We run FPV flying centres and hire out aircraft by the day, mostly to people who are still learning and crash often.
We need a 5-inch FPV freestyle quadcopter with digital video, 3,000 a year, complete except for battery and action camera.

1. Thrust: 19 N from each rotor in full-throttle bursts of 10 s, from our six-cell batteries (25.2 V full, XT60 plug).
2. Payload: a battery of up to 250 g, and an action camera of up to 160 g on the usual two-finger hinge (M5 bolt, 3.2 mm finger gaps).
3. Mass without that payload: 480 g at most.
4. With propellers on and no payload, it fits a case insert of 350 x 300 x 100 mm.
5. It takes the spares we stock: 5.1-inch three-blade propellers (5 mm bore, 7 mm hub); a 9 W video unit, 32.5 x 30.5 x 14.5 mm, with M1.6 holes on a 25.5 mm square; its camera, 20 mm wide, with M2 side holes 6 mm apart; control boards on a 30.5 mm M3 square.
6. Camera tilt can be set by hand from 0 to 40 degrees up.
7. There is a place for an optional satellite receiver, 18 x 18 x 8 mm.
8. After a 0.5 m drop onto concrete with full payload, it flies again.
9. Counter staff can change a broken arm in 20 minutes with hex keys and a soldering iron.
10. The recorded picture shows no shake from the frame.
11. Coloured lights on both sides tell aircraft apart, and a sounder helps to find a lost one.
12. It is used outdoors in dry weather, on grass and dusty ground.
13. Works cost: 300 euros, video unit included.

The maker is a small machining, moulding and electronics shop. It stocks no carbon-fibre sheet and cannot print soft plastics.

## Design

## What a hire day does to it

With full payload the aircraft weighs 423 + 250 + 160 = 833 g, or 8.2 N. Four rotors at 19 N give 76 N, so it hovers at about a ninth of full thrust. Flight loads are therefore mild and crashes set the strength. If a 0.5 m drop is stopped in 5 mm, the mean deceleration is 0.5 / 0.005 = 100 g, and the whole aircraft presses with about 820 N. I use 100 g for every mounted item.

## A wide X between the propellers

A 5.1-inch propeller sweeps 129.4 mm. I put the motors on a rectangle 183 mm wide and 133 mm long. Front and rear discs then pass 3.6 mm apart, and the body has at least 8 mm to the blades on each side. The outline is 312 x 262 mm.

A square X at the 300 mm length limit would have a spacing of 170 mm. It leaves only about 4 mm between blade and body, on longer arms that flex. It loses.

## Arms that break one at a time

A one-piece X plate is stiff and simple, but one broken arm scraps it and means stripping the whole aircraft. I use four separate arms, 5 mm thick, clamped between a 2.5 mm bottom plate and a 2 mm middle plate. Each root has a screw of its own. The front and rear arm of a side overlap in an 11 mm half lap and share another. An arm turned over fits the other side, so there are two arm designs instead of four, which serves both the cost and the spares shelf.

At 19 N the worst section is on the rear arm, 65 mm from the motor, where it is 13.4 mm wide: 6 x 19 x 65 / (13.4 x 5²) = 22 MPa. Phenolic laminate takes some 100 MPa.

Stiffness is the problem. With 8 GPa and a mean width of 12 mm, the tip rises 19 x 83³ / (3 x 8,000 x 125) = 3.6 mm. With about 45 g at the tip, that puts the first mode near 55 Hz. Carbon laminate would be about seven times as stiff, but the shop stocks none. Arms of 7075 would add an estimated 49 g, leave 8 g of the mass limit, and stay bent after a crash, where laminate stays straight until it breaks. I choose phenolic, routed like the other plates, but leave the low frequency open as the design's main weakness. The same outlines can be cut in carbon if the shop takes it on.

## Turning 25.2 V into 19 N

The stocked propeller needs 0.21 N m at 32,000 rpm for 19 N. A winding of 1,900 rpm/V gives 60 / (2π x 1,900) = 0.0050 N m per ampere, so it draws 42 A, against a 45 A peak. Its back EMF is 32,000 / 1,900 = 16.8 V, which leaves 8.4 V for winding resistance and battery sag. At 1,300 rpm/V the back EMF alone would be 24.6 V. At 2,500 rpm/V the current would be 55 A. No gearing is needed.

The wound 2306 stator is bought. The shop turns and mills the 7075 base and bell, turns the steel flux ring, and grinds the hardened 420 stainless shaft. Two 684 bearings carry the shaft. Thrust pulls a washer up against the lower one, which bears on a shoulder in the base. Four M3 screws on a 16 mm circle hold each motor.

## A nose that takes the first hit

Plain posts with a plastic camera bracket would leave the lens in front. Instead, two 6 mm cheeks of milled 7075 serve as front posts and camera guards. Even at 40 degrees of tilt, the lens glass stays about 1.6 mm behind their noses; the camera's barrel comes about level with them. The camera hangs between soft TPU inserts by two M2 screws a side: one is the pivot, and the other runs in a slot that ends at 0 and 40 degrees.

A TPU bumper wraps the cheeks' toes, and a TPU base on the front top plate carries the action camera. Four TPU feet, 11 mm deep under the arms, take gentle flat landings. In the 0.5 m drop the arms bend 5.3 mm, at 19 x 5.3 / 3.6 = 28 N and 32 MPa each, before the heads of the nose screws strike the concrete with nine tenths of the body's energy left. A soft belly pad as deep as the feet must stop the body within 5 mm, and leave the screws below free. At 3,000 a year, with no way to print soft plastic here, all of these are injection moulded, so their shapes have to part and release.

## Boards that float

Speed controller and flight controller stand one above the other on four M3 x 30 screws at 30.5 mm. The screws rise from a silicone block caught in the plates, and each board sits on silicone grommets. This keeps motor vibration from the gyro and softens a drop. In a drop the stack may sway an estimated 3 mm. Under standoffs of 23 mm its screw tips would stand 1.7 mm below the top plate and strike it. The standoffs are therefore 25 mm, cheeks and tail sleeves rise with them, and 3.7 mm is free. The speed controller lies 2.9 mm above the press nuts, also within its sway, so silicone caps with 0.8 mm over each nut keep it off the bare steel.

The speed controller is rated for 15 A a motor lasting and 45 A for 10 s, and only in the propellers' air.

The video unit's 9 W goes into an aluminium heat sink set in the rear deck, with fins 2.5 mm high that face the air below. Whether they suffice without propeller air needs a sum before release.

## Sides, tail and leads

PC-ABS guards close the sides. Each holds a strip of seven colour LEDs, has two screws in front, and clips onto a standoff behind, so that it comes off easily. The right one covers the flight controller's USB socket and has to come off for the plug. A buzzer sits behind the camera.

The tail mount is TPU, since antennas are hit often. It holds the video antenna, the T antenna and the satellite receiver's tray.

Motor leads run under a moulded cover on each arm. Leads from the floating flight controller to the video unit, receiver and buzzer start with a bow, so that its sway does not pull their plugs. The harness between the boards hangs in a loop, which lets the upper board lift off while plugged in.

## Building it and changing an arm

The arms go on the bottom plate, then the middle plate, standoffs and stack screws. Speed controller, camera cage, motors, flight controller, video unit, tail, guards and top plates follow. Propellers go on last.

To change an arm, staff take ten screws out from below and lower the bottom plate. They peel off the wire cover and move the motor across by its four screws; its leads lie on top of the arm and stay soldered. The left rear and right front arms lie above their partners in the lap, so the partner is lowered first.

## Against the list

The model below still lacks the belly pad, a cell for the buzzer and a fuse for the harness's battery lead, which hold up its release.

- **Thrust:** to be tested. The motor has 3 A in hand, less its no-load current. All four at full throttle draw 168 A through a plug rated 60 A lasting, so this can only be for bursts; how hot plug, leads and windings get in 10 s has to be calculated first. Full current must not be run on the bench without propeller air.
- **Payload:** the hinge and plug fit; strap and mounts are to be tested at full load.
- **Mass:** 423 g of 480 g as drawn; met only if the belly pad, the buzzer's cell and the fuse together keep within the 57 g left.
- **Case:** met, 312 x 262 x 83 mm.
- **Stocked spares:** met: 5 mm shaft for the 7 mm hub, M1.6 holes at 25.5 mm, 20 mm between camera inserts, M3 stack at 30.5 mm.
- **Tilt:** met, 0 to 40 degrees.
- **Satellite receiver:** met, with an 18.2 mm pocket 8 mm deep.
- **Drop:** missed, for want of the belly pad. It has to take nine tenths of 8.2 x 0.5 = 4.1 J within 5 mm, which is 740 N on average. Still to be worked out are a material that does this without a much higher peak, and enough area between the screws, the buzzer's opening and the stack's silicone block, near the loaded centre of mass so that the body does not tip. A landing on one foot must be worked out too, for an arm stores only 86 N x 16 mm / 2 = 0.7 J at 100 MPa. Then it is to be tested.
- **Arm change in 20 minutes:** to be tested.
- **Steady picture:** to be tested, and at risk from the 55 Hz arms. Their response at the rotors' speeds has to be calculated, and the arms stiffened if need be.
- **Lights and sounder:** lights met, seven a side. Loudness is to be tested, and the buzzer still needs a cell of its own for when a crash throws off the battery.
- **Dry, dusty ground:** to be tested. The motor bearings have shields and no other seal.
- **Cost:** not costed, which must be done before release. The reversible arms, moulded soft parts, bought stators and phenolic sheet serve it.

Two more weak spots remain. There is no fuse or switch, so only disarming, loss of signal or unplugging stops the motors. After a crash, live propellers can cut a hand and a crushed lead can start a fire. The flight controller is therefore set to disarm by itself when it senses a crash, and a label on the battery strap tells the pilot to unplug at once and have the leads checked before the next flight. Whether it senses every kind of crash is to be tested, and also whether a hard flip or turn can set it off, for the aircraft would then fall out of the air. A main fuse that carries 168 A for 10 s would let a thin lead burn, so I add none. A small fuse for the harness's thin battery lead isn't in the model yet, so the fire hazard stays open. The moulds of the receiver holder, tail sides and camera inserts have upright steps in their partings, which will wear sooner than sloped ones.

design.py (build123d, millimetres) builds the pieces and their assembly, and ends with product, the parts list, where each made piece names the folder of its shop programs. Its other words: bodies: what moves as one, the first standing still; joins: how the copies of a body hold; joints: a tree, each at 0 in the pose drawn; holds_by: the pair that keeps a setting, or hand, or load; stops: copies that meet at the end of a range; cables: drawn only; order: each copy with the way it comes from, and how far; show: about six seconds of the product at work; in_place: wound, tied or threaded where it sits; yearly: how many are made in a year; spec: the ratings, loads, sizes and flows of such a product; drives: what moves each axis; tools: tool points with their payload; balances: it walks, flies, swims or balances. Part 1 of 3:

FILE: design.py
"""5-inch freestyle quadcopter with a digital video unit. The nose points to -y, the aircraft's left side is +x."""
import functools
import math

from build123d import *


# ---- Levels above the floor
ARM_T, BOTTOM_T, MIDDLE_T, TOP_T, STANDOFF_H, PAD_T = 5, 2.5, 2, 2.5, 25, 3
Z_ARM = 11                                  # underside of the arms: the depth of the feet
Z_BOTTOM = Z_ARM - BOTTOM_T
Z_MOTOR = Z_ARM + ARM_T
Z_DECK = Z_MOTOR + MIDDLE_T
Z_TOP = Z_DECK + STANDOFF_H
Z_ROOF = Z_TOP + TOP_T

# ---- Holes
M3_CLEAR, M25_CLEAR, M2_CLEAR = 3.2, 2.7, 2.2
SINK_D, SINK_H = 5.6, 1.3                   # countersunk M3 head, 90 degrees
ROUT_R = 1.1                                # least inside radius for a 2 mm cutter

# ---- Rotor axes and arms
MOTOR_X, MOTOR_Y = 91.5, 66.5
FRONT_SWEEP, REAR_SWEEP = -32, 38.5         # direction of the left arms, from +x
MOTOR_PCD, MOTOR_CLEAR = 16, 8              # the standard 16 mm motor seat, M3
BOSS_AT, BOSS_R = 15, 3.7                   # hexagonal boss of the foot in the arm's tip
ARM_TIP = [(-16, 5.2, 14), (-8.5, 9.8, 1), (0.5, 9.2, 60), (9.5, 9.8, 1), (12.8, 5, 1.2), (17.7, 5, 0.8), (20.6, 0, 0.8)]
LAP = 11                                    # length of the half lap between a front and a rear arm

# ---- Screw lines of the frame
POST_X, CHEEK_FOOT_Y, POST_Y = 13.2, -35.3, 19.7
TAIL_X, TAIL_Y = 11.3, 81.5
SHARED_X = 20.5
NOSE_SCREW_Y, BASE_SCREWS_Y, CAGE_SCREW_Y = -86.5, (-78.3, -62), -51.8
STACK_Y, STACK, SMALL_STACK = -6.5, 30.5, 20     # standard flight stack patterns, M3
VIDEO_Y, VIDEO_HOLES = 41.2, 25.5                # standard video unit pattern
HOLDER_Y = 64.4                                  # rear holes of the deck's 30.5 pattern
BUZZER_Y, BUZZER_SCREW_X, BUZZER_SCREW_Y = -59.5, 10, -50
PRESS_NUT_D, PRESS_NUT_H, NUT_CAP_T = 4.3, 1.5, 0.8

# ---- Plate outlines: the left half, as (x, y) or (x, y, corner radius)
BOTTOM_EDGE = [(0, -85.5), (8.5, -89), (16, -89, 0.5), (17.5, -42, 30), (28.2, -24, 9), (25, STACK_Y, 30), (28.6, 10, 9), (18, 23.3, 3), (10, 23.3, 2), (7, 17.5), (0, 14.5)]
NOSE_WINDOW = [(0, -81.5), (4, -83), (8.6, -81), (8.6, -76), (0, -71.3)]
CLAW_WINDOW = [(2.7, -41), (10.3, -45), (10.3, -39.5), (6.3, -35.5), (5.3, -27.5), (2.7, -27.5)]
MIDDLE_EDGE = [(0, -25), (6, -25), (6, -39.3), (17, -39.3, 2), (20, -32, 6), (29, -21.5, 3), (24.3, STACK_Y, 26), (29.6, 9, 3), (20.2, 24, 4), (19.3, 50.5), (17, 53.5),
               (16.7, 61), (18.8, HOLDER_Y, 3), (16.4, 67.8), (15.3, 73, 6), (15.4, 83, 3), (11.5, 86.3, 3), (6.5, 82.7), (6, 78.5), (0, 74.7)]
DECK_WINDOW = [(2.7, 57.5), (6, 55), (10, 57), (10, 61), (7.5, 63), (7.5, 68), (9.5, 70), (8, 72.7), (2.7, 70)]
WAIST = [(18.3, -23.7), (13.7, -19.5, 2), (12.4, STACK_Y, 80), (13.7, 6.5, 2), (18.5, 11), (18.5, 34), (16.5, 37.5), (17.6, 46, 25), (15.8, 54.5, 4)]
TOP_EDGE = [(0, -45.3), (8, -50), (8.5, -52.7), (16.9, -57.6, 0.6), (17.5, -46), (18.2, -43), *WAIST, (12.9, 60, 4), (12.4, 73, 3), (15.3, 77.5, 3), (15.2, 83.2, 3), (11.5, 86.3, 3),
            (6.5, 82.7), (6, 78.5), (0, 74.7)]
TOP_WINDOWS = [[(3, -42), (11, -45.5), (11, -36.5), (3, -34.5)],
               [(2.8, -28.5), (5.8, -31.8), (5.8, 22.2), (12.4, 26.7), (12.4, 33.7), (7.5, 33.7), (2.8, 27)],
               [(2.7, 38), (7.3, 39), (12, 53.5), (7.4, 59), (7, 74), (2.7, 71.7)]]
FRONT_EDGE = [(0, -71.5), (8.5, -76), (9, -80.2), (16.3, -84.3, 0.6), (16.9, -58.2, 0.6), (8.7, -53.5, 0.6), (8, -58.3), (0, -63)]
PAD_EDGE = [(18.2, -29), *WAIST[:-1], (16, 53.5, 4), (13.7, 56.5, 1.5), (12.2, 53.5, 4), (7.6, 38.5), (7.6, 34), (12.6, 34), (12.6, 26.5), (6.1, 22), (6.1, -22.5), (15, -29)]
PAD_HOLE, GRIP_PITCH, GRIP_W, GRIP_DEPTH = 5.6, 1.5, 0.9, 0.3
STRAP_Y, STRAP_W, STRAP_T, STRAP_HALF, BUCKLE_X, BUCKLE_WIRE = -5.5, 20, 1, 13.5, 11, 1.2

# ---- Heat sink of the video unit
SINK_HALF_L, SINK_HALF_W, SINK_LIP, SINK_LIP_T, SINK_T = 12.5, 11, 1, 1, 4
FIN_PITCH, FIN_GAP, FIN_H, FIN_FORK = 2.6, 1.6, 2.5, -4.5

# ---- Camera cage, in side view as (y, z)
CHEEK_X, CHEEK_T, CHEEK_BEVEL, CHEEK_CHAMFER = 10, 6, 2.4, 0.6
CHEEK_NOSE = [(-97, Z_BOTTOM + 0.3), (-106.3, 26), (-98, 40.7)]
CHEEK_BROW = [*CHEEK_NOSE[1:], (-85, 44.5)]
CHEEK_EDGE = [(*CHEEK_NOSE[0], 1.5), (*CHEEK_NOSE[1], 4), (*CHEEK_NOSE[2], 2), (*CHEEK_BROW[2], 0.8), (-85, Z_TOP), (-43.5, Z_TOP, 1), (-31.7, 23, 2), (-31.7, Z_DECK, 0.8), (-39, Z_DECK, 0.8),
              (-39, 22, 3), (-47.3, 35, 2), (-73.5, 23, 2), (-79.7, Z_ARM, 0.8), (-89.9, Z_ARM), (-89.9, Z_BOTTOM + 0.3, 0.8)]
CHEEK_HEXAGON = [(-101.9, 26), (-95.7, 37.5), (-82.7, 38.6), (-76.3, 26.8), (-83.2, 14), (-95, 14)]
CHEEK_WINDOW = [(-76, 40), (-76, 35), (-72.2, 28.9), (-55.2, 35.8), (-55.2, 40)]
GUARD_SCREWS = [(-43.3, 33.5), (-37.3, 25.9)]
INSERT_T, INSERT_SCREW = 2, (-73.6, 25.8)
INSERT_EDGE = [(-98.5, 26.2), (-93.5, 35.6), (-82, 37), (-76.4, 26.8), (-82.2, 15.7), (-93, 15.7)]
INSERT_EAR = [(-80.8, 34.6), (-79, 29), (-79.7, 22.7), (-72.5, 22.3), (-70.3, 26), (-73, 30), (-70.8, 37), (-79.5, 37)]
CAMERA_AT, CAMERA_TILT, TILT_RANGE = (-90.4, 30.2), 32, (0, 40)
CAMERA_W, CAMERA_H, CAMERA_SCREW_GAP, LENS_D, LENS_AT = 20, 19.5, 6, 19, 10.2
PRONG_AT, PRONG_R, PRONG_T, PRONG_GAP, PRONG_OUT, BASE_T = (-77.1, 11), 7.7, 3.2, 3.2, 9.6, 2.5    # the standard action camera hinge, M5
BASE_BLEND, FINGER_TILT = 3.2, 45           # the slots let the action camera's fingers lean back so far
BASE_EDGE = [(0, -76, 20), (9.6, -80.3), (16.3, -84.6, 0.6), (17.3, -60, 0.8), (9.6, -55.7, 0.6), (7.5, -58.3), (0, -62.6)]
BUMPER_T, BUMPER_FLOOR = 2.5, 1.5
BUMPER_EDGE = [(0, -90), (6, -93.5), (8.5, -97), (8.5, -103, 0), (16.3, -103, 0), (16.3, -84.7), (13.5, -81.7), (8.5, -81.7), (4, -84), (0, -82.2)]
BUZZER_D, BUZZER_H, BUZZER_RING_H, GRIP = 12, 9.5, 7, 0.15
CAP_D, CAP_L, CAP_Y, CAP_Z = 10, 20, -53, 7.2

# ---- Motor 2306: heights above the arm; the inside follows motors of its class
BELL_D, RING_WALL, RING_Z, RING_TOP = 27, 1, 4.8, 14    # the ring's wall carries half a magnet's flux at under 1.7 T
STATOR_D, STATOR_BORE, STATOR_Z, STATOR_H, TEETH = 23, 11, 6, 6, 12
TOOTH_W = 2.1                               # the stator's teeth
MAGNETS, MAGNET_T, MAGNET_W, MAGNET_H, AIR_GAP = 14, 0.8, 4.2, 7, 0.2
LEAD_IN, STATOR_FLAT = 0.3, 5.2             # chamfer of the motor's fits; the flat that clocks the stator, from the axis
BEARING_BORE, BEARING_D, BEARING_W, BEARINGS_Z = 4, 9, 4, (1, 9.2)
BASE_D, BASE_H, BASE_STEP_D, BASE_BORE, SCALLOP_AT, SCALLOP_R = 21.4, 3.2, 13, 7.8, 11.9, 5.3
SEAT_BORE = BEARING_D - 0.01                # press fit of the 684 bearings
COLLAR_D, COLLAR_Z, BELL_CEILING, BELL_BORE, SHAFT_D, SHAFT_THREAD = 6.5, 13.8, 15.1, 5.2, 5, 8
SHAFT_HOLLOW_D, SHAFT_HOLLOW, SHAFT_TAP = 2, 15, 5
SPIGOT_Z, SPIGOT_BORE, SPOKES, SPOKE_W, WINDOW_R = 12.55, 23.4, 6, 2, (6.3, 11.4)
TOOTH_Z, POCKET_W = SPIGOT_Z - 1, MAGNET_W + 0.06    # teeth on the bell's spigot space the magnets
PROP_Z, HUB_D, HUB_H, BLADES, NUT_H = 18.5, 12.4, 7, 3, 4.5    # the standard hub, 7 high on a 5 mm bore
SHAFT_TOP = PROP_Z + HUB_H + NUT_H + 1.3    # one full thread stands past the nut's locking collar
BELL_CROWN = [(BELL_D / 2, 16.1, 2), (5.2, 16.9), (5.2, PROP_Z)]
# 5.1 inch blade: radius, leading edge, trailing edge, pitch angle, thickness
BLADE = [(4, 3, -2.8, 38, 2.8), (8, 4.2, -3.9, 37, 2.6), (14, 5.9, -5.8, 33, 2.2), (22, 6.8, -6.6, 28, 1.9), (30, 7, -6.2, 24.5, 1.6), (38, 6.8, -5.3, 21.5, 1.4),
         (47, 5.7, -4.5, 19, 1.2), (55.5, 3.9, -4.1, 17, 1), (61, 2.2, -4, 15.5, 0.8), (64.6, -0.3, -4, 15, 0.5)]
BLADE_LAND, BLADE_CAMBER = 0.25, 0.025
AEROFOIL = [(0, 0), (0.02, 0.36), (0.1, 0.77), (0.3, 1), (0.55, 0.82), (0.8, 0.42), (1, 0)]    # share of the chord, and of the thickness over the land

# ---- Foot and wire cover, along the arm from the motor's axis
FOOT_EDGE = [(-8.8, 0, 0.8), (-7.5, 1.9, 2), (-2.5, 3.2, 8), (3.5, 9.2, 4), (9, 9.2, 2), (11.2, 7.6, 1), (12.4, 8.3, 0.6), (13.7, 6.7), (18.7, 6.7, 1.5), (22.6, 0, 1.5)]
FOOT_RIM, FOOT_RIM_FROM = 0.6, 11
FOOT_FLOOR, FOOT_SCREW = 1.2, 9             # even with the floor crushed flat, the screw's tip stays under the winding
COVER_L, COVER_W, COVER_TOP_W, COVER_H, COVER_STEP, COVER_WALL = 51, 8.6, 6.6, 4.8, 3.3, 1.1
COVER_FROM = {"front": -18, "rear": -23.5}

# ---- Stack
DAMPER_HALF, LOBE_R, DAMPER_PROUD, DAMPER_RECESS = 13, 4, 1, 1.8
STACK_FOOT_D, STACK_FOOT_H, STACK_NECK_D = 8.4, 1.8, 6
BOARD_T, GROMMET_D, GROMMET_NECK, SPACER_T = 1.6, 6, 4, 0.8
ESC_GROMMET, FC_GROMMET = (2.6, 2.6), (4.5, 1.1)            # flanges below and above the board
Z_ESC = Z_DECK + STACK_FOOT_H + ESC_GROMMET[0]
Z_SPACER = Z_ESC + BOARD_T + ESC_GROMMET[1]
Z_FC = Z_SPACER + SPACER_T + FC_GROMMET[0]
ESC_EDGE = [(0, -23), (9, -23), (10.5, -20), (21.5, -20, 4), (21.5, 20, 4), (0, 20)]
FC_W, FC_L = 40, 39
PHASE_X, PHASE_PITCH, POWER_X, POWER_Y = 19.5, 3.9, 4.2, -19.8    # solder pads of the speed controller
CAP_HOLE_X, CAP_HOLE_Y = 10.3, -18.4                              # for the capacitor's leads, apart from the battery's pads
STRIP_L, STRIP_W, STRIP_T, STRIP_Y, STRIP_LEAD, STRIP_PITCH = 36, 6, 0.8, -7, 3.5, 1.7

# ---- Side guard
GUARD_X, GUARD_WALL, GUARD_FOLD, GUARD_LEAN, GUARD_RIB = 26, 1.5, (-26.6, 27.4), 24, 1
CLIP_Z, CLIP_WALL = (23.6, 37.6), 1.1       # the clip on the standoff's waist
CLIP_WRAP = (125, 105)                      # of its rear jaw, which springs, and of the stiff front one
GUARD_FOOT = Z_DECK + 0.6                   # the vestige of the gate on this edge, 0.5 at most, stays off the deck
GUARD_TOP, BRIM_X, BRIM_Y, BRIM_TIP = 38.6, GUARD_X - 5, (-28.5, 7), (38.1, 39.3)
GUARD_EDGE = [(-47.3, 33.8), (-42.3, 37.9), (-39.5, 36.6), (-30.7, 36.3), (-29.2, GUARD_TOP), (7.3, GUARD_TOP), (12.5, 36.3), (17.5, CLIP_Z[1]), (21.5, CLIP_Z[1]), (21.5, CLIP_Z[0]),
              (17.5, CLIP_Z[0]), (11.5, 22.6), (5.5, GUARD_FOOT), (-22.5, GUARD_FOOT), (-24.5, 22.4), (-39, 22.4)]
GUARD_PANEL = [(-27.6, 35.7), (-26.2, 37.4), (7.3, 37.4), (12.5, 35), (19.5, 36.4), (19.5, 25.4), (11.3, 24.1), (5, 20), (-21.2, 20)]
LAMP_Y, LAMP_Z, LAMP_PITCH, LAMPS, LAMP_W = -21.7, 33.5, 5, 7, 2
CHEVRONS = [(-18, 2.1, 23.9), (-11.1, 2.5, 23.2), (-3.6, 2.9, 22.8), (5, 3.3, 22.2)]    # middle, half width, tip
POST_D, POST_WAIST, POST_END, TAIL_POST_D, POST_TAP = 6, 4.7, 2, 4.6, 8
CLIP_BORE = POST_WAIST + 0.06

# ---- Tail
VIDEO_W, VIDEO_L, VIDEO_H = 32.5, 30.5, 14.5
VIDEO_SOCKET, ANTENNA_SOCKET, CAMERA_SOCKET, SOCKET_DEPTH = (-4.6, 11), (4, 11.5), (8, -9), 3    # (x, z), (x, z) and (x, y) on the video unit
RECEIVER_W, RECEIVER_L, RECEIVER_H = 20, 12, 4.4
CAGE_Y, CAGE_HALF_W, CAGE_H, CAGE_WALL, HOLDER_BOSS_H = (59.3, 75), 11, 9.8, 1.6, 6.5
SLEEVE_D, TAIL_IN, TAIL_MID, TAIL_OUT = 7.3, 6.5, 9.3, 13
TAIL_OUTER = [(82, 29.9), (99, 18.2, 4), (100.5, 13, 3), (100, 10.3, 1.5), (91, 10.3), (86.7, 15.7), (86.7, Z_DECK + 0.2), (82, Z_DECK + 0.2)]
DIPOLE_AT, DIPOLE_D, DIPOLE_HALF = (95.6, 14.9), 4.6, 78
TRAY_AT, TRAY_LEAN, TRAY_W, TRAY_H, TRAY_POCKET, TRAY_DEPTH = (94.3, 29.3), 35, 21.4, 9.3, 18.2, 8    # for an 18 x 18 x 8 satellite receiver
TRAY_SCREWS = [(2.7, -3.6), (8.6, -3.6)]
SEAT_AT, SEAT_LEAN, SEAT_D, SEAT_H, STEM_D = (93, 44.5), 27, 10, 15, 4
TENON_AT, TENON = (4.5, -15), (4, 10)                       # long, so that the seat cannot rock on it
LIP_IN, LIP_H, LIP_LEAD = 0.8, 1.9, 0.9                     # the tray's lips: over the pocket, high, and their lead-in at 30 degrees
LIP_L, LIP_WINDOW = 10, (1.6, 11.6)                         # a lip's length, and the window under it for the mould's tapered blade
PLUG_Y, PLUG_Z, PLUG_PINS = -16, 53.3, 7.2                  # XT60

LOW = (Align.CENTER, Align.CENTER, Align.MIN)
HIGH = (Align.CENTER, Align.CENTER, Align.MAX)
SIDES = (1, -1)
ARMS = {"front": Location((MOTOR_X, -MOTOR_Y), FRONT_SWEEP), "rear": Location((MOTOR_X, MOTOR_Y), REAR_SWEEP)}
TRAY = Location((0, *TRAY_AT), (-TRAY_LEAN, 0, 0))
SEAT = Location((0, *SEAT_AT), (-SEAT_LEAN, 0, 0))


def outline(corners, radius=0.0):
    """A face from corners (x, y) or (x, y, radius); a radius shrinks where its edges are too short for it."""
    points = [Vector(*c[:2]) for c in corners]
    count = len(points)
    ways = [(points[(i + 1) % count] - points[i]).normalized() for i in range(count)]
    turns = [math.acos(max(-1, min(1, ways[i - 1].dot(ways[i])))) for i in range(count)]
    wish = [(c[2] if len(c) > 2 else radius) * math.tan(t / 2) if t > 1e-3 else 0 for c, t in zip(corners, turns)]
    room = [min(1, (points[(i + 1) % count] - points[i]).length / max(wish[i] + wish[(i + 1) % count], 1e-9)) for i in range(count)]
    reach = [wish[i] * min(room[i - 1], room[i]) for i in range(count)]
    edges = []
    for i in range(count):
        start, end = points[i] - ways[i - 1] * reach[i], points[i] + ways[i] * reach[i]
        if reach[i]:
            edges.append(Edge.make_tangent_arc(start, ways[i - 1], end))
        onward = points[(i + 1) % count] - ways[i] * reach[(i + 1) % count]
        if (onward - end).length > 1e-6:
            edges.append(Edge.make_line(end, onward))
    face = Face(Wire(edges))
    return face if face.normal_at().Z > 0 else -face


def flipped(corners):
    return [(-c[0], *c[1:]) for c in corners]


def whole(half):
    """Both halves of an outline that is symmetric about x = 0."""
    return half + flipped([c for c in half[::-1] if c[0]])


def whole_along(half):
    """Both halves of an outline that is symmetric about y = 0."""
    return half + [(c[0], -c[1], *c[2:]) for c in half[::-1] if c[1]]


def pair(x, *ys):
    return [(side * x, y) for y in ys for side in SIDES]


def square(size, y=0):
    return pair(size / 2, y - size / 2, y + size / 2)


def side_view(x):
    """The plane at x on which outlines are drawn as (y, z)."""
    return Plane.YZ.offset(x)


def section(corners):
    """A half section (radius, z), ready to be revolved about z."""
    return Plane.XZ * outline(corners)


def damper_outline(gap=0.0):
    half, r, c = DAMPER_HALF + gap, LOBE_R + gap, STACK / 2
    neck = half - r * math.sqrt(2)
    lobe = [(half, neck, 3), (c + r * math.sqrt(2), c, r), (c, c + r * math.sqrt(2), r), (neck, half, 3)]
    turned = lambda x, y, k: [(x, y), (-y, x), (-x, -y), (y, -x)][k]
    return outline([(*turned(x, y, k), radius) for k in range(4) for x, y, radius in lobe])


def sink_outline(inset=0.0):
    tip, flank = SINK_HALF_L - inset / math.cos(math.radians(30)), SINK_HALF_W - inset
    shoulder = tip - flank * math.tan(math.radians(30))
    return outline(whole([(0, -tip), (flank, -shoulder), (flank, shoulder), (0, tip)]), 3 - inset)


def on_arm(which, corners):
    return [(*tuple((ARMS[which] * Pos(*c[:2])).position)[:2], *c[2:]) for c in corners]


def side_outline():
    """The front and the rear arm of the left side as one face, which the half lap divides."""
    tip = whole_along(ARM_TIP)
    front = on_arm("front", [*tip, (-48, -5.2, 90)])
    rear = on_arm("rear", [(-55, 5.4, 100), *tip])
    roots = [(19.5, -37.3, 3), (16.5, -39.3, 2), (8, -39.3, 3), (8, 15.5, 1), (10.3, 23.3, 2), (20, 24.3, 3)]
    return outline([*front, *roots, *rear, (26.4, 6.9, 26), (26.4, -19.3, 23)]) - Pos(0, STACK_Y) * damper_outline(0.2)


# ---------------------------------------------------------------- Frame

def arm(which):
    """An arm, with the motor's axis as origin and x pointing outward. Turned over, it serves on the right side."""
    local, way = ARMS[which].inverse(), -1 if which == "front" else 1
    blank = side_outline() & Pos(60, STACK_Y + way * (100 - LAP / 2 + 0.05)) * Face.make_rect(200, 200)
    lap = Pos(20, STACK_Y) * Face.make_rect(30, LAP + 0.1)
    screws = [(POST_X, CHEEK_FOOT_Y if which == "front" else POST_Y), (SHARED_X, STACK_Y)]
    with BuildPart() as part:
        extrude(local * blank.faces().sort_by(SortBy.AREA)[-1], ARM_T, dir=(0, 0, 1))
        extrude(Pos(Z=ARM_T / 2) * local * lap, ARM_T, dir=(0, 0, -way), mode=Mode.SUBTRACT)
        with BuildSketch():
            Circle(MOTOR_CLEAR / 2)
            add(outline([(-1.5, 3.7), (-5.3, 1.15, 3), (-7.8, 1.15), (-7.8, -1.15), (-5.3, -1.15, 3), (-1.5, -3.7)], ROUT_R))
            add(Pos(BOSS_AT, 0) * boss_outline())
            with PolarLocations(MOTOR_PCD / 2, 4, 45):
                Circle(M3_CLEAR / 2)
            with Locations([local * Pos(*at) for at in screws]):
                Circle(M3_CLEAR / 2)
        extrude(amount=ARM_T, mode=Mode.SUBTRACT)
    return part.part


def boss_outline(gap=0.0):
    return outline([((BOSS_R - gap) * math.cos(k * math.pi / 3), (BOSS_R - gap) * math.sin(k * math.pi / 3)) for k in range(6)], ROUT_R)


def make_front_arm():
    return arm("front")


def make_rear_arm():
    return arm("rear")


ARM_SCREWS = pair(POST_X, CHEEK_FOOT_Y, POST_Y) + pair(SHARED_X, STACK_Y)
TOP_SCREWS = pair(POST_X, CAGE_SCREW_Y, POST_Y) + pair(TAIL_X, TAIL_Y)


def make_bottom_plate():
    with BuildPart() as part:
        with BuildSketch():
            add(outline(whole(BOTTOM_EDGE), 1.5))
            add(Pos(0, STACK_Y) * damper_outline(0.1), mode=Mode.SUBTRACT)
            for window in (whole(NOSE_WINDOW), CLAW_WINDOW, flipped(CLAW_WINDOW)):
                add(outline(window, ROUT_R), mode=Mode.SUBTRACT)
            add(outline([(7.3 * math.sin(k * math.pi / 3), BUZZER_Y + 7.3 * math.cos(k * math.pi / 3)) for k in range(6)], 1.5), mode=Mode.SUBTRACT)
            with Locations(pair(13.3, BUZZER_Y + 1)):    # for a cable tie
                SlotOverall(9.5, 2.2, rotation=90, mode=Mode.SUBTRACT)
            with Locations(pair(BUZZER_SCREW_X, BUZZER_SCREW_Y, BUZZER_SCREW_Y - SMALL_STACK)):
                Circle(2.4 / 2, mode=Mode.SUBTRACT)
            with Locations(pair(POST_X, NOSE_SCREW_Y)):
                Circle(M3_CLEAR / 2, mode=Mode.SUBTRACT)
        extrude(amount=BOTTOM_T)
        with Locations(Plane.XY.rotated((0, 180, 0))), Locations(ARM_SCREWS):
            CounterSinkHole(M3_CLEAR / 2, SINK_D / 2, counter_sink_angle=90)
    return part.part


def make_middle_plate():
    with BuildPart() as part:
        with BuildSketch():
            add(outline(whole(MIDDLE_EDGE), 1.5))
            add(Pos(0, VIDEO_Y) * sink_outline(SINK_LIP), mode=Mode.SUBTRACT)
            for window in (DECK_WINDOW, flipped(DECK_WINDOW)):
                add(outline(window, ROUT_R), mode=Mode.SUBTRACT)
            for places, d in ((pair(POST_X, CHEEK_FOOT_Y, POST_Y) + pair(TAIL_X, TAIL_Y) + square(SMALL_STACK, STACK_Y), M3_CLEAR),
                              (square(STACK, HOLDER_Y - STACK / 2), M3_CLEAR), (square(STACK, STACK_Y), STACK_NECK_D), (pair(SHARED_X, STACK_Y), PRESS_NUT_D),
                              (square(VIDEO_HOLES, VIDEO_Y) + square(SMALL_STACK, VIDEO_Y), 2)):
                with Locations(places):
                    Circle(d / 2, mode=Mode.SUBTRACT)
        extrude(amount=MIDDLE_T)
        extrude(Pos(0, VIDEO_Y, MIDDLE_T) * sink_outline(), -SINK_LIP_T, mode=Mode.SUBTRACT)    # rebate for the heat sink
    return part.part


def make_top_plate():
    with BuildPart() as part:
        with BuildSketch():
            add(outline(whole(TOP_EDGE), 1.5))
            for window in TOP_WINDOWS:
                add([outline(window, ROUT_R), outline(flipped(window), ROUT_R)], mode=Mode.SUBTRACT)
        extrude(amount=TOP_T)
        with Locations([(x, y, TOP_T) for x, y in TOP_SCREWS]):
            CounterSinkHole(M3_CLEAR / 2, SINK_D / 2, counter_sink_angle=90)
    return part.part


def make_front_plate():
    with BuildPart() as part:
        extrude(outline(whole(FRONT_EDGE), 1.5), TOP_T)
        with Locations([(x, y, TOP_T) for x, y in pair(POST_X, *BASE_SCREWS_Y)]):
            CounterSinkHole(M3_CLEAR / 2, SINK_D / 2, counter_sink_angle=90)
    return part.part


def standoff(flank):
    with BuildPart() as part:
        revolve(section([(0, 0), *flank, *[(r, STANDOFF_H - z) for r, z in flank[::-1]], (0, STANDOFF_H)]), Axis.Z)
        with Locations(Location((0, 0, STANDOFF_H)), Rot(180, 0, 0)):
            Hole(3 / 2, POST_TAP)
    return part.part


POST_FLANK = [(POST_D / 2, 0), (POST_D / 2, POST_END), (POST_WAIST / 2, POST_END + 1.2)]
TAIL_POST_FLANK = [(TAIL_POST_D / 2 - 0.2, 0), (TAIL_POST_D / 2, 0.3)]


def make_standoff():
    return standoff(POST_FLANK)


def make_tail_standoff():
    return standoff(TAIL_POST_FLANK)


def fin_gaps():
    """Centre lines of the gaps between the heat sink's fins: three nests of chevrons round a Y."""
    fork, lines = Vector(0, FIN_FORK), []
    for sector in (30, 150, 270):
        way = lambda angle: Vector(math.cos(math.radians(sector + angle)), math.sin(math.radians(sector + angle)))
        for k in range(5 if sector < 270 else 3):
            knee = fork + way(0) * ((k + 0.5) * FIN_PITCH / math.sin(math.radians(60)))
            lines.append([knee + way(60) * 22, knee, knee + way(-60) * 22])
    return [[(p.X, p.Y) for p in line] for line in lines]


def make_heat_sink():
    """The video unit holds its lip in the rebate, with thermal paste between them; the fins stand in the air under the deck."""
    with BuildPart() as part:
        extrude(sink_outline(0.1), -SINK_LIP_T)
        extrude(sink_outline(SINK_LIP + 0.1), -SINK_T)
        with BuildSketch(Plane.XY.offset(-SINK_T)):
            for start, knee, end in fin_gaps():
                for tip in (start, end):
                    SlotCenterPoint(((knee[0] + tip[0]) / 2, (knee[1] + tip[1]) / 2), tip, FIN_GAP)
        extrude(amount=FIN_H, mode=Mode.SUBTRACT)
    return part.part


# ---------------------------------------------------------------- Camera cage
# tapped M3 holes of the cheek: y, the face's z, the way in, depth
CHEEK_TAPS = [(BASE_SCREWS_Y[0], Z_TOP, -1, 4.5), (BASE_SCREWS_Y[1], Z_TOP, -1, 3.7), (CAGE_SCREW_Y, Z_TOP, -1, 4.5), (NOSE_SCREW_Y, Z_ARM, 1, 3.8), (CHEEK_FOOT_Y, Z_DECK, 1, 5.3)]
INSERT_TAP = 3.7


def cheek(hand):
    with BuildPart() as part:
        with BuildSketch(side_view(CHEEK_X)):
            add(outline(CHEEK_EDGE, ROUT_R))
            add([outline(CHEEK_HEXAGON, 2.5), outline(CHEEK_WINDOW, ROUT_R)], mode=Mode.SUBTRACT)
        extrude(amount=CHEEK_T)
        outside = part.faces().sort_by(Axis.X)[-1]
        chamfer([edge for window in outside.inner_wires() for edge in window.edges()], CHEEK_CHAMFER)
        for start, end in zip(CHEEK_BROW, CHEEK_BROW[1:]):    # the bright chamfer of the brow
            with BuildSketch(Plane((CHEEK_X + CHEEK_T, *start), x_dir=(-1, 0, 0), z_dir=Vector(0, *start) - Vector(0, *end))):
                add(outline([(-1, -1), (CHEEK_CHAMFER + 1, -1), (-1, CHEEK_CHAMFER + 1)]))
            extrude(amount=30, both=True, mode=Mode.SUBTRACT)
        for start, end in zip(CHEEK_NOSE, CHEEK_NOSE[1:]):    # the bevel keeps the nose out of the camera's view
            along = Vector(0, *end) - Vector(0, *start)
            with BuildSketch(Plane((CHEEK_X, *start), x_dir=(1, 0, 0), z_dir=along)):
                add(outline([(-1, -1), (CHEEK_BEVEL + 1, -1), (-1, CHEEK_BEVEL + 1)]))
            extrude(amount=30, both=True, mode=Mode.SUBTRACT)
        for y, z, way, depth in CHEEK_TAPS:
            with Locations((POST_X, y, z)):
                Cylinder(3 / 2, depth, align=LOW if way > 0 else HIGH, mode=Mode.SUBTRACT)
        with Locations(side_view(CHEEK_X)):
            with Locations(GUARD_SCREWS):
                Cylinder(2 / 2, CHEEK_T, align=LOW, mode=Mode.SUBTRACT)
            with Locations(INSERT_SCREW):
                Cylinder(2 / 2, INSERT_TAP, align=LOW, mode=Mode.SUBTRACT)
        if hand < 0:
            mirror(about=Plane.YZ, mode=Mode.REPLACE)
    return part.part


def make_left_cheek():
    return cheek(1)


def make_right_cheek():
    return cheek(-1)


def camera_insert(hand):
    with BuildPart() as part:
        extrude(side_view(CHEEK_X) * outline(INSERT_EDGE, 2.5), INSERT_T)
        extrude(side_view(CHEEK_X) * outline(INSERT_EAR, 1), -INSERT_T)
        with BuildSketch(side_view(CHEEK_X)):
            with Locations(CAMERA_AT, INSERT_SCREW):
                Circle(M2_CLEAR / 2)
            with Locations(CAMERA_AT):
                SlotArc(Edge.make_circle(CAMERA_SCREW_GAP, start_angle=270 - TILT_RANGE[1], end_angle=270 - TILT_RANGE[0]), 2.1)
                with Locations((3.4, -4.6), (3.3, -1.2), (0.7, -3)):    # for other cameras
                    Circle(1.5 / 2)
        extrude(amount=INSERT_T, both=True, mode=Mode.SUBTRACT)
        if hand < 0:
            mirror(about=Plane.YZ, mode=Mode.REPLACE)
    return part.part


def make_left_insert():
    return camera_insert(1)


def make_right_insert():
    return camera_insert(-1)


def make_bumper():
    """Its top lies under the bottom plate; two toes turn up in front of the cheeks."""
    toe = [(-80, 0), (-97.1, 0), (-100.4, 6.2, 0.3), (-101.4, 6, 0.3), (-102.3, 3.4, 1), (-98, -BUMPER_T, 3), (-80, -BUMPER_T)]
    with BuildPart() as part:
        extrude(Plane.YZ * outline(toe), 20, both=True)
        extrude(outline(whole(BUMPER_EDGE), 1), 10, both=True, mode=Mode.INTERSECT)
        with Locations(pair(POST_X, NOSE_SCREW_Y)):
            Hole(M3_CLEAR / 2)
        with BuildSketch(Plane.XY.offset(-BUMPER_FLOOR)), Locations(pair(POST_X + 1.8, NOSE_SCREW_Y + 1.8)):    # recesses for the heads, open at the corners
            RectangleRounded(10, 10, 3.2)
        extrude(amount=-BUMPER_T, mode=Mode.SUBTRACT)
    return part.part


def make_camera_base():
    """Three prongs for the standard action camera hinge: M5 bolt from the right, its nut in the hexagon on the left."""
    (y, z), tilt = PRONG_AT, math.radians(FINGER_TILT)
    back = lambda height: y + (PRONG_R + 0.5) / math.cos(tilt) + (height - z) * math.tan(tilt)
    with BuildPart() as part:
        extrude(outline(whole(BASE_EDGE), 1), 20)
        flanks = whole([(0, 0), (18, 0), (18, BASE_T), (PRONG_OUT, BASE_T, BASE_BLEND), (PRONG_OUT, 20), (0, 20)])
        extrude(Plane.XZ.offset(50) * outline(flanks), 40, mode=Mode.INTERSECT)
        ramp = [(-90, 0), (-90, z), (y, z), (y + PRONG_R * 0.57, z + PRONG_R * 0.82), (-55, BASE_T + 0.4), (-55, 0)]
        extrude(Plane.YZ * outline(ramp), 20, both=True, mode=Mode.INTERSECT)
        with BuildSketch(Plane.YZ), Locations(PRONG_AT):
            Circle(PRONG_R)
        extrude(amount=PRONG_OUT, both=True)
        for side in SIDES:
            with BuildSketch(side_view(side * (PRONG_T + PRONG_GAP) / 2)):
                add(outline([(-90, BASE_T), (back(BASE_T), BASE_T, PRONG_R), (back(25), 25), (-90, 25)]))
            extrude(amount=PRONG_GAP / 2, both=True, mode=Mode.SUBTRACT)
        with Locations(Plane.YZ), Locations(PRONG_AT):
            Cylinder(5.1 / 2, 30, mode=Mode.SUBTRACT)
        with BuildSketch(side_view(PRONG_OUT)), Locations(PRONG_AT):
            RegularPolygon(8.1 / 2, 6, major_radius=False)
        extrude(amount=-2.6, mode=Mode.SUBTRACT)
        with BuildSketch(side_view(-PRONG_OUT)), Locations(PRONG_AT):
            Circle(9.6 / 2)
        extrude(amount=0.8, mode=Mode.SUBTRACT)
        with Locations(pair(POST_X, *BASE_SCREWS_Y)):    # seats in the front plate's countersinks
            Cone(SINK_D / 2 - 0.8, SINK_D / 2, 0.8, align=HIGH)
        with Locations([(x, y, BASE_T) for x, y in pair(POST_X, *BASE_SCREWS_Y)]):
            Cylinder(5.9 / 2, 5, align=LOW, mode=Mode.SUBTRACT)
            Hole(M3_CLEAR / 2)
    return part.part


def make_buzzer_holder():
    """A ring for the buzzer, and an arch behind it for the capacitor."""
    with BuildPart() as part:
        with BuildSketch():
            with Locations((0, BUZZER_Y)):
                Circle(BUZZER_D / 2 + 2)
            with Locations((0, BUZZER_Y + 4)):
                Rectangle(BUZZER_D + 4, 8)
            with Locations((0, BUZZER_SCREW_Y)):
                SlotCenterToCenter(2 * BUZZER_SCREW_X, 6)
        extrude(amount=BUZZER_RING_H)
        with BuildSketch(Plane.XZ.offset(-BUZZER_SCREW_Y)), Locations((0, CAP_Z)):
            Circle(CAP_D / 2 + 1.8)
        extrude(amount=3, both=True)
        with Locations((0, BUZZER_Y)):
            Cylinder(BUZZER_D / 2 - GRIP, 30, mode=Mode.SUBTRACT)
        with BuildSketch(Plane.XZ.offset(-BUZZER_SCREW_Y - 3)), Locations((0, CAP_Z)):
            Circle(CAP_D / 2 - GRIP)
        extrude(amount=11, mode=Mode.SUBTRACT)
        with Locations(pair(BUZZER_SCREW_X, BUZZER_SCREW_Y)):
            Cylinder(1.7 / 2, 5.5, align=LOW, mode=Mode.SUBTRACT)
    return part.part


# ---------------------------------------------------------------- Motors and propellers

def make_motor_base():
    top = BEARINGS_Z[1] + BEARING_W
    with BuildPart() as part:
        revolve(section([(SEAT_BORE / 2, 0), (BASE_D / 2, 0), (BASE_D / 2, BASE_H), (BASE_STEP_D / 2, BASE_H), (BASE_STEP_D / 2, STATOR_Z), (STATOR_BORE / 2 - 0.02, STATOR_Z),
                         (STATOR_BORE / 2 - 0.02, top), (SEAT_BORE / 2, top), (SEAT_BORE / 2, BEARINGS_Z[1]), (BASE_BORE / 2, BEARINGS_Z[1]),
                         (BASE_BORE / 2, BEARINGS_Z[0] + BEARING_W), (SEAT_BORE / 2, BEARINGS_Z[0] + BEARING_W)]), Axis.Z)
        chamfer(part.edges().filter_by(GeomType.CIRCLE).filter_by(lambda e: e.radius < STATOR_BORE / 2 and not 1 < e.center().Z < top - 1), LEAD_IN)
        with Locations((STATOR_FLAT - 0.02, 0, STATOR_Z)):
            Box(1, STATOR_BORE, top, align=(Align.MIN, Align.CENTER, Align.MIN), mode=Mode.SUBTRACT)
        with BuildSketch():
            with PolarLocations(SCALLOP_AT, 4):
                Circle(SCALLOP_R)
            with PolarLocations(MOTOR_PCD / 2, 4, 45):
                Circle(3 / 2)
        extrude(amount=BASE_H, mode=Mode.SUBTRACT)
    return part.part


def make_stator_core():
    with BuildPart() as part:
        with BuildSketch(Plane.XY.offset(STATOR_Z)):
            Circle(STATOR_D / 2)
            Circle(STATOR_D / 2 - 0.8, mode=Mode.SUBTRACT)
            with PolarLocations(STATOR_D / 2, TEETH, 180 / TEETH):
                Rectangle(3, 1.3, mode=Mode.SUBTRACT)
            with PolarLocations(8.6, TEETH):
                Rectangle(4.8, TOOTH_W)
            Circle(6.6)
            Circle(STATOR_BORE / 2, mode=Mode.SUBTRACT)
            with Locations((STATOR_FLAT + 0.4, 0)):
                Rectangle(0.8, 4)
        extrude(amount=STATOR_H)
        chamfer(part.faces().sort_by(Axis.Z)[0].inner_wires()[0].edges(), LEAD_IN)
    return part.part


LEAD_D, LEAD_PITCH, LEAD_Z, LEAD_FROM = 1.7, 1.8, 1.3, -9.6


def make_winding():
    """Twelve coils, their crossovers, and the three joints at which the leads begin."""
    with BuildPart() as coil:
        for k in range(4):
            with BuildSketch(side_view(6.9 + 0.88 * k)), Locations((0, STATOR_Z + STATOR_H / 2 + 0.5)):
                SlotOverall(STATOR_H + 3.8 + 0.1 * k, 3.3 + 0.45 * k, rotation=90)
            turn = extrude(amount=0.92, mode=Mode.PRIVATE)
            add(turn.solid().chamfer(0.25, None, turn.edges().filter_by(lambda e: e.bounding_box().size.X < 0.1)))
        with Locations((9, 0, STATOR_Z + STATOR_H / 2)):
            Box(6, TOOTH_W + 0.02, STATOR_H + 0.02, mode=Mode.SUBTRACT)
    with BuildPart() as part:
        with BuildSketch(Plane.XY.offset(4.2)):
            Circle(7.7)
            Circle(6.8, mode=Mode.SUBTRACT)
        extrude(amount=0.9)
        top = STATOR_Z + STATOR_H
        revolve(section([(5.7, top + 0.1), (7.2, top + 0.1), (7.2, top + 1.9), (5.7, top + 1.9, 0.7)]), Axis.Z)
        with PolarLocations(0, TEETH):
            add(coil.part)
        with Locations((LEAD_FROM + 1.2, 0, 0.5)):
            Box(2.4, 3 * LEAD_PITCH - 0.4, 3.9, align=LOW)
    return part.part


def make_flux_ring():
    with BuildPart() as part:
        with BuildSketch(Plane.XY.offset(RING_Z)):
            Circle(BELL_D / 2)
            Circle(BELL_D / 2 - RING_WALL, mode=Mode.SUBTRACT)
        extrude(amount=RING_TOP - RING_Z)
        chamfer(part.edges().filter_by(GeomType.CIRCLE).sort_by(SortBy.RADIUS)[:2], LEAD_IN)
    return part.part


def make_magnet():
    inner = STATOR_D / 2 + AIR_GAP
    with BuildPart() as part:
        with BuildSketch(Plane.XY.offset(SPIGOT_Z)):
            Circle(inner + MAGNET_T - 0.02)
            Circle(inner, mode=Mode.SUBTRACT)
            with Locations((inner, 0)):
                Rectangle(4, MAGNET_W, mode=Mode.INTERSECT)
        extrude(amount=-MAGNET_H)
    return part.part


def make_putty():
    """A dab inside the bell's rim; the balancing machine gives its place and size for each rotor."""
    r = SPIGOT_BORE / 2
    with BuildPart() as part:
        revolve(Rot(0, 0, -12) * section([(r - 0.6, SPIGOT_Z, 0.3), (r, SPIGOT_Z), (r, BELL_CEILING - 0.3), (r - 0.6, BELL_CEILING - 0.3, 0.3)]), Axis.Z, 24)
    return part.part


def bell_window():
    with BuildSketch() as window:
        Circle(WINDOW_R[1])
        Circle(WINDOW_R[0], mode=Mode.SUBTRACT)
        apex, spread = SPOKE_W / 2 / math.sin(math.pi / SPOKES), 20 * math.tan(math.pi / SPOKES)
        add(outline([(apex, 0), (apex + 20, -spread), (apex + 20, spread)]), mode=Mode.INTERSECT)
        fillet(window.vertices().filter_by(lambda v: abs(v.Y) > 0.1), 1.3)
    return window.sketch.face()

def make_bell():
    spigot, window = BELL_D / 2 - RING_WALL - 0.02, bell_window()
    with BuildPart() as part:
        revolve(section([(BELL_BORE / 2, BELL_CEILING + LEAD_IN), (BELL_BORE / 2 + LEAD_IN, BELL_CEILING), (SPIGOT_BORE / 2, BELL_CEILING, 0.2), (SPIGOT_BORE / 2, TOOTH_Z),
                         (spigot - LEAD_IN, TOOTH_Z), (spigot, TOOTH_Z + LEAD_IN), (spigot, RING_TOP), (BELL_D / 2, RING_TOP), *BELL_CROWN, (BELL_BORE / 2, PROP_Z)]), Axis.Z)
        with BuildSketch(Plane.XY.offset(TOOTH_Z)), PolarLocations(spigot, MAGNETS):
            Rectangle(3, POCKET_W)
        extrude(amount=SPIGOT_Z - TOOTH_Z, mode=Mode.SUBTRACT)
        with BuildSketch(), PolarLocations(0, SPOKES, 180 / SPOKES):
            add(window)
        extrude(amount=PROP_Z, mode=Mode.SUBTRACT)
    return part.part


# 4 mm in the bearings, a collar under the bell, 0.03 tight in the bell, whose bore lets the thread pass, a slip fit in the propeller, M5 for the nut
SHAFT_FLANK = [(BEARING_BORE / 2 - 0.3, BEARINGS_Z[0]), (BEARING_BORE / 2, BEARINGS_Z[0] + 0.3), (BEARING_BORE / 2, COLLAR_Z), (COLLAR_D / 2, COLLAR_Z), (COLLAR_D / 2, BELL_CEILING),
               (BELL_BORE / 2 + 0.015, BELL_CEILING), (BELL_BORE / 2 + 0.015, PROP_Z - 0.4), (SHAFT_D / 2 - 0.025, PROP_Z - 0.1), (SHAFT_D / 2 - 0.025, SHAFT_TOP - SHAFT_THREAD),
               (SHAFT_D / 2, SHAFT_TOP - SHAFT_THREAD + 0.1), (SHAFT_D / 2, SHAFT_TOP - 0.5), (SHAFT_D / 2 - 0.5, SHAFT_TOP)]


def make_shaft():
    with BuildPart() as part:
        revolve(section([(0, BEARINGS_Z[0]), *SHAFT_FLANK, (0, SHAFT_TOP)]), Axis.Z)
        with Locations((0, 0, SHAFT_TOP)):
            Hole(SHAFT_HOLLOW_D / 2, SHAFT_HOLLOW)
        with Locations((0, 0, BEARINGS_Z[0])):
            Cylinder(2 / 2, SHAFT_TAP, align=LOW, mode=Mode.SUBTRACT)
    return part.part


def blade_line(row, hand):
    """Leading edge, middle and trailing edge of a blade's camber line; hand 1 turns anticlockwise."""
    r, lead, trail, pitch, _ = row
    rise, middle = math.tan(math.radians(pitch)), (lead + trail) / 2
    height = HUB_H / 2 - 0.25
    return [Vector(r, hand * y, height + (y - middle) * rise + camber * (lead - trail)) for y, camber in ((lead, 0), (middle, BLADE_CAMBER), (trail, 0))]


def blade_section(row, hand):
    """An aerofoil with a round nose and a thin tail, laid on the camber line."""
    lead, middle, trail = blade_line(row, hand)
    camber = lambda s: lead + (trail - lead) * s + (middle - (lead + trail) / 2) * 4 * s * (1 - s)
    back, face = ([camber(s) + Vector(0, 0, side * (BLADE_LAND + (row[4] - BLADE_LAND) * full) / 2) for s, full in AEROFOIL] for side in SIDES)
    spline = lambda points: Edge.make_spline(points, parameters=[math.sqrt(s) for s, _ in AEROFOIL])
    return Wire([spline(back), Edge.make_line(back[-1], face[-1]), spline(face), Edge.make_line(face[0], back[0])])


def propeller(hand):
    blade = Solid.make_loft([blade_section(row, hand) for row in BLADE])
    with BuildPart() as part:
        revolve(section([(0, 0), (HUB_D / 2 - 0.1, 0), (HUB_D / 2, HUB_H / 2), (HUB_D / 2 - 0.1, HUB_H), (0, HUB_H)]), Axis.Z)
        with PolarLocations(0, BLADES, 60):
            add(blade)
        Hole(SHAFT_D / 2 + 0.03)    # the standard 5 mm bore
    return part.part


def make_ccw_propeller():
    return propeller(1)


def make_cw_propeller():
    return propeller(-1)


def make_foot():
    """Its top lies under the arm: a keel below, a rim round the arm's tip and a boss through it."""
    keel = [(-10, -Z_ARM), (5.5, -Z_ARM), (24, -0.4), (24, 10), (-10, 10)]
    with BuildPart() as part:
        extrude(Pos(Z=-Z_ARM) * outline(whole_along(FOOT_EDGE), 1), Z_ARM + ARM_T + FOOT_RIM)
        extrude(Plane.XZ * outline(keel), 12, both=True, mode=Mode.INTERSECT)
        extrude(Plane.YZ * outline(whole([(0, -Z_ARM), (1, -Z_ARM), (10, -Z_ARM + 4.8), (10, 10), (0, 10)])), 25, both=True, mode=Mode.INTERSECT)
        with BuildSketch():
            add(outline(whole_along([(x + 0.1, y + 0.1 * bool(y), r) for x, y, r in ARM_TIP[1:]])))
            with Locations((FOOT_RIM_FROM - 15, 0)):
                Rectangle(30, 30)
        extrude(amount=10, mode=Mode.SUBTRACT)
        extrude(Pos(BOSS_AT, 0) * boss_outline(0.05), ARM_T + FOOT_RIM + 0.2)
        chamfer(part.edges().group_by(Axis.Z)[-1], 0.5)
        with BuildSketch(Plane.XY.offset(-1.5)), Locations((BOSS_AT, 0)):
            RegularPolygon(3.2, 6)
        extrude(amount=-Z_ARM, mode=Mode.SUBTRACT)
        with BuildSketch(), Locations((-0.5, 0)):    # cored from the hidden side
            SlotOverall(7, 3.6)
        extrude(amount=-6.5, mode=Mode.SUBTRACT)
        with PolarLocations(MOTOR_PCD / 2, 2, -45, 180):
            Cylinder(M3_CLEAR / 2, Z_ARM, align=HIGH, mode=Mode.SUBTRACT)
            with Locations((0, 0, -FOOT_FLOOR)):
                Cylinder(5.8 / 2, Z_ARM, align=HIGH, mode=Mode.SUBTRACT)
    return part.part


def make_wire_cover():
    lean = math.tan(math.radians(2))
    flank = lambda wall: whole([(0, COVER_H - wall), (COVER_TOP_W / 2 - wall - 0.1, COVER_H - wall), (COVER_TOP_W / 2 - wall, COVER_STEP - wall + 0.3),
                                (COVER_W / 2 - wall - COVER_STEP * lean, COVER_STEP - wall), (COVER_W / 2 - wall, 0), (0, 0)])
    with BuildPart() as part:
        extrude(Plane.YZ * outline(flank(0)), -COVER_L)
        extrude(Plane.YZ * outline(flank(COVER_WALL)), -COVER_L, mode=Mode.SUBTRACT)
        with Locations([(-x, 0, COVER_H) for x in (2.4, COVER_L / 2 - 2.4, COVER_L - 2.4)]):
            Box(1.4, 2.8, 2 * COVER_WALL + 0.2, mode=Mode.SUBTRACT)
        with Locations((-COVER_L / 2 - 2.4, 0, COVER_H)):
            Box(1.4, 2.8, 0.6, mode=Mode.SUBTRACT)
        with Locations((-COVER_L / 2, 0, COVER_H)):
            Box(0.4, COVER_W, 0.4, mode=Mode.SUBTRACT)
    return part.part


# ---------------------------------------------------------------- Stack, guards and pads

def make_damper():
    """Its top bears on the middle plate from below, and the stack's screws pull on its lobes."""
    depth = ARM_T + BOTTOM_T + DAMPER_PROUD
    with BuildPart() as part:
        extrude(damper_outline(), -depth)
        with BuildSketch(Plane.XY.offset(-depth)), PolarLocations((STACK + SMALL_STACK) / 4 * math.sqrt(2), 4, 45):
            SlotCenterToCenter((STACK - SMALL_STACK) / 2 * math.sqrt(2), 5.9)
        extrude(amount=DAMPER_RECESS, mode=Mode.SUBTRACT)
        with BuildSketch():    # cored from the hidden side
            RectangleRounded(19, 19, 7)
        extrude(amount=-5.5, mode=Mode.SUBTRACT)
        with Locations(square(STACK) + square(SMALL_STACK)):
            Hole(M3_CLEAR / 2)
    return part.part


def make_stack_foot():
    with BuildPart() as part:
        revolve(section([(1.52, -MIDDLE_T), (STACK_NECK_D / 2, -MIDDLE_T), (STACK_NECK_D / 2, 0), (STACK_FOOT_D / 2, 0), (STACK_FOOT_D / 2, STACK_FOOT_H, 1.2), (1.52, STACK_FOOT_H)]), Axis.Z)
    return part.part


def make_nut_cap():
    """Soft and insulating, for the speed controller can sway down onto the press nuts."""
    top = PRESS_NUT_H + NUT_CAP_T
    with BuildPart() as part:
        revolve(section([(0, PRESS_NUT_H), (2.8, PRESS_NUT_H), (2.8, 0.1), (3.5, 0.1), (3.5, top, 0.5), (0, top)]), Axis.Z)
    return part.part


def board(edge):
    with BuildPart() as part:
        extrude(edge, BOARD_T)
        with Locations(square(STACK)):
            Hole(GROMMET_NECK / 2)
    return part.part


def make_speed_controller():
    return board(outline(whole(ESC_EDGE), 1))


def make_flight_controller():
    return board(outline(whole([(0, -FC_L / 2), (FC_W / 2, -FC_L / 2), (FC_W / 2, FC_L / 2), (0, FC_L / 2)]), 4))


def make_light_strip():
    with BuildPart() as part:
        with BuildSketch():
            RectangleRounded(STRIP_L, STRIP_W, 1)
        extrude(amount=STRIP_T)
    return part.part


def guard_body(inset):
    """All that lies inboard of the guard's face: a flat panel, with a wing folded inward at each end."""
    x, tab, slant = GUARD_X - inset, CHEEK_X + CHEEK_T + GUARD_WALL - inset, inset * 0.42
    fold = Plane((0, *GUARD_FOLD), x_dir=(1, 0, 0), z_dir=(0, -math.sin(math.radians(GUARD_LEAN)), math.cos(math.radians(GUARD_LEAN))))
    front = Solid.extrude(fold.offset(-60) * outline([(0, 80), (x, 80), (x, slant), (tab, slant - 8.5), (tab, -40), (0, -40)]), fold.z_dir * 120)
    rear = Solid.extrude(outline([(0, -60), (x, -60), (x, 11.4 - slant, 5 - inset), (POST_X + 2, 22.2 - inset * 1.42), (0, 22.2 - inset * 1.42)]), (0, 0, 50))
    return front & rear


def guard(hand):
    """Two screws hold its front, and its rear clips onto the standoff. For the flight controller's USB plug the right one is taken off, and hangs aside on its lead."""
    outer, inner = guard_body(0), guard_body(GUARD_WALL)
    bore = CLIP_BORE / 2
    lips = [(bore * math.cos(wrap), bore * math.sin(wrap)) for wrap in map(math.radians, CLIP_WRAP)]
    rear, front = ([(x, y), (x - 0.7, y + 0.4), (x - 0.7, 5), (-5, 5)] for x, y in lips)    # with a lead-in of 30 degrees
    mouth = [(0, 0), *rear, *[(x, -y) for x, y in front[::-1]]]
    seam = outline(GUARD_PANEL, 0.8)
    seam = extrude(side_view(POST_X) * (seam - offset(seam, -0.5)).face(), 15, dir=(1, 0, 0)) - guard_body(0.3)
    low, high = CLIP_Z[0] + 0.3, CLIP_Z[1] - 0.3
    with BuildPart() as clip:
        with BuildSketch(Plane((POST_X, POST_Y, low))):
            Circle(bore + CLIP_WALL)
            add(outline([(0, -bore - CLIP_WALL), (6.3, -bore - CLIP_WALL - 0.3), (2.4, 0), (0, 0)]))    # a web to the wing
            add(outline(mouth), mode=Mode.SUBTRACT)
        extrude(amount=high - low)
        draft = [(POST_X - 3, low + 0.2), (POST_X + 7, low), (POST_X + 7, high), (POST_X - 3, high - 0.2)]
        extrude(Plane.XZ.offset(-POST_Y) * outline(draft), 6, both=True, mode=Mode.INTERSECT)
    with BuildPart() as part:
        add(outer)
        add(inner, mode=Mode.SUBTRACT)
        extrude(side_view(POST_X + 2.2) * outline(GUARD_EDGE, 0.6), 15, mode=Mode.INTERSECT)
        add(seam, mode=Mode.SUBTRACT)
        add(clip.part)
        with Locations((POST_X, POST_Y, Z_DECK)):
            Cylinder(bore, STANDOFF_H, align=LOW, mode=Mode.SUBTRACT)
        brim = [(GUARD_X - 0.2, GUARD_TOP), (BRIM_X, BRIM_TIP[1]), (BRIM_X, BRIM_TIP[0]), (GUARD_X - 0.2, 37)]
        extrude(Plane.XZ.offset(-BRIM_Y[0]) * outline(brim), BRIM_Y[0] - BRIM_Y[1])
        with BuildSketch(side_view(GUARD_X - GUARD_WALL)), Locations([(STRIP_Y, LAMP_Z + side * 2.3) for side in SIDES]):    # ribs for the light strip
            Rectangle(STRIP_L - 4, 1)
        extrude(amount=-GUARD_RIB)
        for y, half, tip in CHEVRONS:    # scoops that fade out upward
            scoop = Plane((GUARD_X - 0.55, y, tip), x_dir=(0, 1, 0), z_dir=(1, 0, -0.08))
            extrude(scoop * outline(whole([(0, 0), (half, half * 0.6), (half, 7.5), (0, 7.5)])), 1, dir=(1, 0, 0), mode=Mode.SUBTRACT)
        with BuildSketch(side_view(GUARD_X + 1)):
            with Locations([(LAMP_Y + k * LAMP_PITCH, LAMP_Z) for k in range(LAMPS)]):
                Rectangle(LAMP_W, LAMP_W)
            with Locations((LAMP_Y + LAMPS * LAMP_PITCH + 0.3, LAMP_Z + 0.25)):    # the slit runs into the seam, so that no film is left between them
                Rectangle(1.2, LAMP_W + 0.5)
            with Locations((-33.6, 32.3), (-31.4, 27.2)):    # louvres
                Rectangle(6.4, 1.3)
            with Locations(GUARD_SCREWS):
                Circle(M2_CLEAR / 2)
        extrude(amount=-11.5, mode=Mode.SUBTRACT)
        with BuildSketch(side_view(CHEEK_X + CHEEK_T + GUARD_WALL)), Locations(GUARD_SCREWS):
            Circle(4.2 / 2)
        extrude(amount=5, mode=Mode.SUBTRACT)
        if hand < 0:
            mirror(about=Plane.YZ, mode=Mode.REPLACE)
    return part.part


def make_left_guard():
    return guard(1)


def make_right_guard():
    return guard(-1)


def battery_pad(hand):
    top = (outline(PAD_EDGE, 1.5) - Pos(POST_X, POST_Y) * Face(Wire.make_circle(PAD_HOLE / 2))).face()
    grid = [Vector(i * GRIP_PITCH, j * GRIP_PITCH) for i in range(4, 13) for j in range(-20, 38)]
    rim = Compound(top.wires())
    dimples = [at for at in grid if top.is_inside(at) and rim.distance_to(at) > 0.9]
    with BuildPart() as part:
        extrude(top, PAD_T)
        with Locations((0, 0, PAD_T)), Locations(dimples):
            Box(GRIP_W, GRIP_W, GRIP_DEPTH, align=HIGH, mode=Mode.SUBTRACT)
        if hand < 0:
            mirror(about=Plane.YZ, mode=Mode.REPLACE)
    return part.part


def make_left_pad():
    return battery_pad(1)


def make_right_pad():
    return battery_pad(-1)


# ---------------------------------------------------------------- Tail

def make_receiver_holder():
    front, back = CAGE_Y
    wing = [(CAGE_HALF_W - 1.5, front), (15.5, front), (15.5, 57), (17, 57), (17, 66), (13, back), (CAGE_HALF_W - 1.5, back), (CAGE_HALF_W - 1.5, back - CAGE_WALL),
            (CAGE_HALF_W, back - CAGE_WALL), (CAGE_HALF_W, front + CAGE_WALL), (CAGE_HALF_W - 1.5, front + CAGE_WALL)]
    with BuildPart() as part:
        extrude(Plane.YZ * outline([(front, 0), (back, 0), (back, CAGE_H, 1.5), (front, CAGE_H, 1.5)]), CAGE_HALF_W, both=True)
        extrude(Plane.YZ * outline([(front + CAGE_WALL, 0), (back - CAGE_WALL, 0), (back - CAGE_WALL, CAGE_H - 1.3, 1), (front + CAGE_WALL, CAGE_H - 1.3, 1)]), 20, both=True, mode=Mode.SUBTRACT)
        with BuildSketch(Plane.XY.offset(CAGE_H - 3)), Locations(pair(4.9, (front + back) / 2)):
            RectangleRounded(5.6, back - front - 2 * CAGE_WALL - 0.6, 1)
        extrude(amount=5, mode=Mode.SUBTRACT)
        for corners in (wing, flipped(wing)):
            extrude(outline(corners), 2.6)
        with Locations(pair(STACK / 2, HOLDER_Y)):
            Cylinder(5.8 / 2, HOLDER_BOSS_H, align=LOW)
        fillet(part.edges().filter_by(GeomType.CIRCLE).filter_by_position(Axis.Z, HOLDER_BOSS_H - 0.1, HOLDER_BOSS_H + 0.1), 1.2)
        with Locations(pair(STACK / 2, HOLDER_Y)):
            Cylinder(2 / 2, HOLDER_BOSS_H - 0.9, align=LOW, mode=Mode.SUBTRACT)
        with Locations((0, front, 0), (0, back, 0)):    # ways for the receiver's lead and the antenna's coax
            Box(7, 2 * CAGE_WALL + 0.1, 10.6, mode=Mode.SUBTRACT)
    return part.part


def in_tail(place, y, z):
    return tuple((place * Pos(0, y, z)).position)[1:]
